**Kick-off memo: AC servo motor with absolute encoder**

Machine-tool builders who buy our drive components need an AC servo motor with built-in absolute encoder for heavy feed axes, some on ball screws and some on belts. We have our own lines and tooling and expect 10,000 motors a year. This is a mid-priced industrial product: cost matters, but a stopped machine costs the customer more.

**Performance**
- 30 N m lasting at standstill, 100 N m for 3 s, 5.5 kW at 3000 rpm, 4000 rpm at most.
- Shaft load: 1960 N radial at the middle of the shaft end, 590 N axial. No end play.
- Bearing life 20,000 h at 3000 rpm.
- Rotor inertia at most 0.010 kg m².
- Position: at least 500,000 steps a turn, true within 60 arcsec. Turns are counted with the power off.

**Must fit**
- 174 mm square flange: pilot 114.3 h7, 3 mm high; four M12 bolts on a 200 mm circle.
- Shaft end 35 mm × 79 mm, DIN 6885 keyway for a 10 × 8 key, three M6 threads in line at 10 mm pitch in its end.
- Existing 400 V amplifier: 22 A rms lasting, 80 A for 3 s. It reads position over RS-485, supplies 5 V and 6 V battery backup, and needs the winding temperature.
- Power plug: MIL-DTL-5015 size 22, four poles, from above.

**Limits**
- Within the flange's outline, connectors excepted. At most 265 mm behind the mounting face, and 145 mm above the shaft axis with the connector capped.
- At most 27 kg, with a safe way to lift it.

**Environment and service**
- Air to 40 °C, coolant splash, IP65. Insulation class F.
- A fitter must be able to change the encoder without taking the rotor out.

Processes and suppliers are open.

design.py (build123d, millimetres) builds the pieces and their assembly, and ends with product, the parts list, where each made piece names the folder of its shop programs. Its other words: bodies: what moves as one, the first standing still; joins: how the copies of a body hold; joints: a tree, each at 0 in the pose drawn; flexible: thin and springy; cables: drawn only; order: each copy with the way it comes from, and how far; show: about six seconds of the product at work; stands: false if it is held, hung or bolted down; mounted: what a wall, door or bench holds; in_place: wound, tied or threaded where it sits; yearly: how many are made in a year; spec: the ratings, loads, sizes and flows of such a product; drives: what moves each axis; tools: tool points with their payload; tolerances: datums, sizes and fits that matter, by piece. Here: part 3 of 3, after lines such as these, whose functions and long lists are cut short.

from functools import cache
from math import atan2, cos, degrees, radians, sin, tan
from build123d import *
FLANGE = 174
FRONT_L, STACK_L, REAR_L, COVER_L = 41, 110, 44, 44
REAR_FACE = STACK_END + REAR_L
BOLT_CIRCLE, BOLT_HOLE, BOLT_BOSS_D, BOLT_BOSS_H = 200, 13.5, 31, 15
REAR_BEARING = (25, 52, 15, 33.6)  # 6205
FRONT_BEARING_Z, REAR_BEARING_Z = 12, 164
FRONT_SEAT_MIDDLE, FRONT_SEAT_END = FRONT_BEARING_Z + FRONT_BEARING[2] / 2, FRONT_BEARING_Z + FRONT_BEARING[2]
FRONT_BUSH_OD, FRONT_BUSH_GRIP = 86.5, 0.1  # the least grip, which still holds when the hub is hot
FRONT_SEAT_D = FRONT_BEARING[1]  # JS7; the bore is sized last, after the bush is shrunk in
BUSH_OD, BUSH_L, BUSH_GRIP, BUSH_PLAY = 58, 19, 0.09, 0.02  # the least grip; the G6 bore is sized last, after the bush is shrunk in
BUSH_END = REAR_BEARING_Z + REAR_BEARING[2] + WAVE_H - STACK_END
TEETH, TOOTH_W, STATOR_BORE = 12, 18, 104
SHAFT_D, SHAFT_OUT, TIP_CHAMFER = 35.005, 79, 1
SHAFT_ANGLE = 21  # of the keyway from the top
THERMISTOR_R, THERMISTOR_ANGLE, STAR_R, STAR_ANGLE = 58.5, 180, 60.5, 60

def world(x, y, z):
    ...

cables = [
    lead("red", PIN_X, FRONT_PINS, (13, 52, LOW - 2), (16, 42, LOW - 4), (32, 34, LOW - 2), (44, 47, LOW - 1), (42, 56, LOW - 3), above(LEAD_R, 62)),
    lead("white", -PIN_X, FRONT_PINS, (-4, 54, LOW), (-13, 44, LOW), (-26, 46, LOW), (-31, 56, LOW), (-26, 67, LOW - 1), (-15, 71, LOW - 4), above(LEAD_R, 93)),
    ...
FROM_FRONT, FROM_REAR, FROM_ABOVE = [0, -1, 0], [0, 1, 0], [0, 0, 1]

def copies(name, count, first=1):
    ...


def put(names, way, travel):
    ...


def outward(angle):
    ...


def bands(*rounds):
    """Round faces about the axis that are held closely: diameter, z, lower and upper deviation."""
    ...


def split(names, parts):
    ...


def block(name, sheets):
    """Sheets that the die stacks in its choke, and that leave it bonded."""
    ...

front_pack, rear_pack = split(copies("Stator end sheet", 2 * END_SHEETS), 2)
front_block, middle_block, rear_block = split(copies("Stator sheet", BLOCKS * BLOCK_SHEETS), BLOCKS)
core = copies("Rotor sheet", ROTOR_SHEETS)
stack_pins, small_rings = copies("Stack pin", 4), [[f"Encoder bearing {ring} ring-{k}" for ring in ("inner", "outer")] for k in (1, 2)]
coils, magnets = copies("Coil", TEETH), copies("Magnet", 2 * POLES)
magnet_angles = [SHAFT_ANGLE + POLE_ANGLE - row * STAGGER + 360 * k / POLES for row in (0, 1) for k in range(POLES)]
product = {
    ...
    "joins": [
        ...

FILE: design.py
        # the spindle spring preloads the two small bearings with 15 N while the retaining compound on their outer rings cures
        *[[inner, "Encoder shaft-1", "press"] for inner, _ in small_rings], *[[outer, "Encoder base-1", "glue"] for _, outer in small_rings],
        ["Disc hub-1", "Encoder shaft-1", "glue"], ["Code disc-1", "Disc hub-1", "glue"], ["Turn magnet-1", "Encoder shaft-1", "glue"],
        *[[pin, "Encoder base-1", "press"] for pin in copies("Detector pin", 2)], ["Read head-1", "Detector board-1", "solder"],
        *[[part, "Main board-1", "solder"] for part in ("Emitter LED-1", "Signal header-1", "Thermistor header-1", "Detector header-1")], ["Detector header-2", "Detector board-1", "solder"],
        *[[insert, "Rear cover-1", "press"] for insert in copies("Socket insert", 4)],  # knurled, and set with heat
        ["Rating plate-1", "Rear cover-1", "glue"],
    ],
    "joints": [{"name": "shaft", "type": "hinge", "on": "frame", "moves": "rotor", "at": world(0, 0, FRONT_BEARING_Z), "axis": [0, 1, 0]}],
    # Four coils of 76 turns in parallel make a phase of 0.16 ohm, with 1.67 N m/A cold and 1.5 hot: 30 N m at 20 A, 100 N m at 70 A, 380 V at 4000 rpm (24000 degrees a second).
    # Lasting duty is 30 N m at stall (270 W of loss), falling to 17.5 N m at 3000 rpm (330 W); 4000 rpm is for rapid traverse. Bolted on, the frame sheds 4 W/K.
    "drives": [{"joint": "shaft", "by": ["Coil-1", "Magnet-1"], "rated": 30, "peak": 100, "speed": 24000, "brake": False}],  # all coils and magnets drive it
    "tools": [{"on": "Shaft-1", "at": world(0, 0, -SHAFT_OUT / 2), "payload_kg": 200}],
    "cables": cables,
    # the shrink fits of both bushes, and the bearings' seats in them
    "tolerances": {
        "Front housing": bands((FRONT_BUSH_OD, FRONT_SEAT_MIDDLE, -0.022, 0)),
        "Front bush": bands((FRONT_BUSH_OD + FRONT_BUSH_GRIP, FRONT_SEAT_MIDDLE, 0, 0.022), (FRONT_SEAT_D, FRONT_SEAT_MIDDLE, -0.015, 0.015)),
        "Rear housing": bands((BUSH_OD, BUSH_END - BUSH_L / 2, -0.019, 0)),
        "Bearing bush": bands((BUSH_OD + BUSH_GRIP, BUSH_L / 2, 0, 0.019), (REAR_BEARING[1] + BUSH_PLAY, BUSH_L / 2, -0.01, 0.009)),
    },
    "order": [
        block("front pack", front_pack), block("front block", front_block), block("middle block", middle_block), block("rear block", rear_block), block("rear pack", rear_pack),
        *[block(f"rotor block {k}", sheets) for k, sheets in enumerate(split(core, 2), 1)],
        {"group": "sensor", "steps": [{"put": ["Thermistor sleeve-1"]}, put("Thermistor-1", outward(THERMISTOR_ANGLE - 90), 20)]},
        {"group": "stator", "steps": [
            # the blocks go onto an expanding mandrel in the bore, with epoxy printed between them, and are pinned and cured there
            {"put": ["@front pack"]},
            *[put(layer, FROM_REAR, 10) for layer in ("@front block", "Block seam-1", "@middle block", "Block seam-2", "@rear block", "@rear pack")],
            put(["Spring pin-1", *stack_pins[:2]], FROM_FRONT, 75), put(["Spring pin-2", *stack_pins[2:]], FROM_REAR, 75),
            put("End insulator-1", FROM_FRONT, 15), put("End insulator-2", FROM_REAR, 15),
            put(copies("Slot liner", TEETH), FROM_REAR, 140),
            {"put": coils, "in_place": "wound"},
            put(copies("Slot wedge", TEETH), FROM_REAR, 150),
            put("Star splice-1", FROM_FRONT, 15), put("@sensor", FROM_REAR, 15), put("Lead guard-1", FROM_REAR, 15)]},
        {"group": "front", "steps": [
            {"put": ["Front housing-1"]},
            # the bush goes into the warmed housing; when both are cold its seat and groove are finished on the lathe
            put("Front bush-1", FROM_FRONT, 40),
            put(["Front bearing inner ring-1", "Front bearing outer ring-1"], FROM_FRONT, 40), put("Bore circlip-1", FROM_FRONT, 20)]},
        {"group": "rotor", "steps": [
            {"put": ["Shaft-1"]},
            put("End plate-1", FROM_REAR, 160), put("Rotor key-1", outward(90 + SHAFT_ANGLE), 35),
            put("@rotor block 1", FROM_REAR, 155), put("@rotor block 2", FROM_REAR, 100),
            put("End plate-2", FROM_REAR, 45),
            *[put(m, outward(angle), 15) for m, angle in zip(magnets, magnet_angles)],
            {"put": ["Magnet band-1"], "in_place": "wound"},
            # each bearing is pressed on by its inner ring while the shaft's other end stands on the anvil; the front one brings its housing with it
            put("@front", FROM_FRONT, 130), put("Shaft circlip-1", FROM_FRONT, 100),
            put(["Rear bearing inner ring-1", "Rear bearing outer ring-1"], FROM_REAR, 30)]},
        {"group": "carrier", "steps": [{"put": ["Carrier core-1"]}, {"put": ["Seal carrier-1"], "in_place": "poured"}, put("Oil seal-1", FROM_FRONT, 15)]},
        {"group": "detector", "steps": [{"put": ["Detector board-1"]}, put(["Read head-1", "Detector header-2"], FROM_REAR, 10)]},
        {"group": "board", "steps": [{"put": ["Main board-1"]}, put(["Signal header-1", "Thermistor header-1", "Detector header-1"], FROM_REAR, 10), put("Emitter LED-1", FROM_FRONT, 10)]},
        # each small bearing is pressed on by its inner ring, outside the base, so that no force crosses the balls
        {"group": "spindle", "steps": [
            {"put": ["Encoder shaft-1"]},
            put(small_rings[0], FROM_REAR, 25), put("Bearing spacer-1", FROM_REAR, 20), put(small_rings[1], FROM_REAR, 15)]},
        {"group": "encoder", "steps": [
            {"put": ["Encoder base-1"]},
            put(copies("Detector pin", 2), FROM_REAR, 10), put("Spindle spring-1", FROM_REAR, 20), put("@spindle", FROM_REAR, 25), put("Snap ring-1", FROM_REAR, 10),
            put("@detector", FROM_REAR, 15), put(copies("Detector screw", 2), FROM_REAR, 15),
            put("Disc hub-1", FROM_REAR, 15), put("Turn magnet-1", FROM_REAR, 10),
            # the disc lies chrome down on wet UV glue; the spindle is turned under a camera, the disc is nudged until its tracks run true within 0.003 (33 arcsec), and then it is cured
            put("Code disc-1", FROM_REAR, 10),
            # the finished encoder is run against a master, and stores the phases of its three tracks and its remaining error
            put("Emitter holder-1", FROM_REAR, 15), put("@board", FROM_REAR, 15), put(copies("Board screw", 3), FROM_REAR, 30),
            put("Encoder O-ring-1", FROM_FRONT, 10)]},
        {"group": "cover", "steps": [
            {"put": ["Rear cover-1"]},
            put(copies("Socket insert", 4), FROM_ABOVE, 25), put("Signal gasket-1", FROM_ABOVE, 25), put("Signal socket-1", FROM_ABOVE, 30), put(copies("Socket screw", 4), FROM_ABOVE, 25),
            put("Rating plate-1", FROM_REAR, 10)]},
        {"put": ["Rear housing-1"]},
        # the bush goes into the warmed housing; when both are cold its bore is finished on the lathe
        put("Bearing bush-1", FROM_FRONT, 40),
        put("Earth lug-1", FROM_FRONT, 40), put("Earth washer-1", FROM_FRONT, 40), put("Earth screw-1", FROM_FRONT, 45), put("Grommet-1", FROM_REAR, 20), put("Wave spring-1", FROM_FRONT, 45),
        # the leads end in crimped pins, which are fed through the base as the stator goes on; they click into the receptacle, and their slack lies behind the lead guard
        put("@stator", FROM_FRONT, 35), put("Power gasket-1", FROM_ABOVE, 10), put("Power receptacle-1", FROM_ABOVE, 25), put(copies("Receptacle screw", 4), FROM_ABOVE, 35),
        # the rotor, with the front housing on it, goes in between two centres, against the magnets' pull; the lower centre rises through the rear housing's hub
        put("@rotor", FROM_FRONT, 170), put(copies("Tie bolt", 4), FROM_FRONT, 175), put("@carrier", FROM_FRONT, 90),
        # both O-rings go in with silicone grease
        # the encoder's zero is not set by turning it: its offset to the poles is measured and stored on the main board
        put("Coupling-1", FROM_REAR, 20), put("@encoder", FROM_REAR, 20), put(copies("Encoder screw", 4), FROM_REAR, 45),
        put("Cover O-ring-1", FROM_REAR, 40), put("@cover", FROM_REAR, 45), put(copies("Cover washer", 4), FROM_REAR, 45), put(copies("Cover screw", 4), FROM_REAR, 55),
        put("Shipping cap-1", FROM_ABOVE, 20),
    ],
    "show": [{"move": {"shaft": 90}, "seconds": 0.7}, {"move": {"shaft": 180}, "seconds": 0.7}, {"move": {"shaft": 1080}, "seconds": 2.3, "steady": True}, {"move": {"shaft": 0}, "seconds": 2.3}],
    "spec": {
        "size": [FLANGE, SHAFT_OUT + REAR_FACE + COVER_L, None], "grams": 23000, "volts": 400, "watts": 5500, "ip": 65,
        "mates": [["Front housing-1", f"PCD {BOLT_CIRCLE}"]],
        "loads": [{"on": "Shaft-1", "newtons": 1960, "way": [0, 0, -1], "at": world(0, 0, -SHAFT_OUT / 2)}, {"on": "Shaft-1", "newtons": 590, "way": [0, 1, 0], "at": world(0, 0, -SHAFT_OUT)},
                  {"joint": "shaft", "newton_metres": 100}],
    },
    "stands": False,
    "mounted": ["Front housing-1"],
}
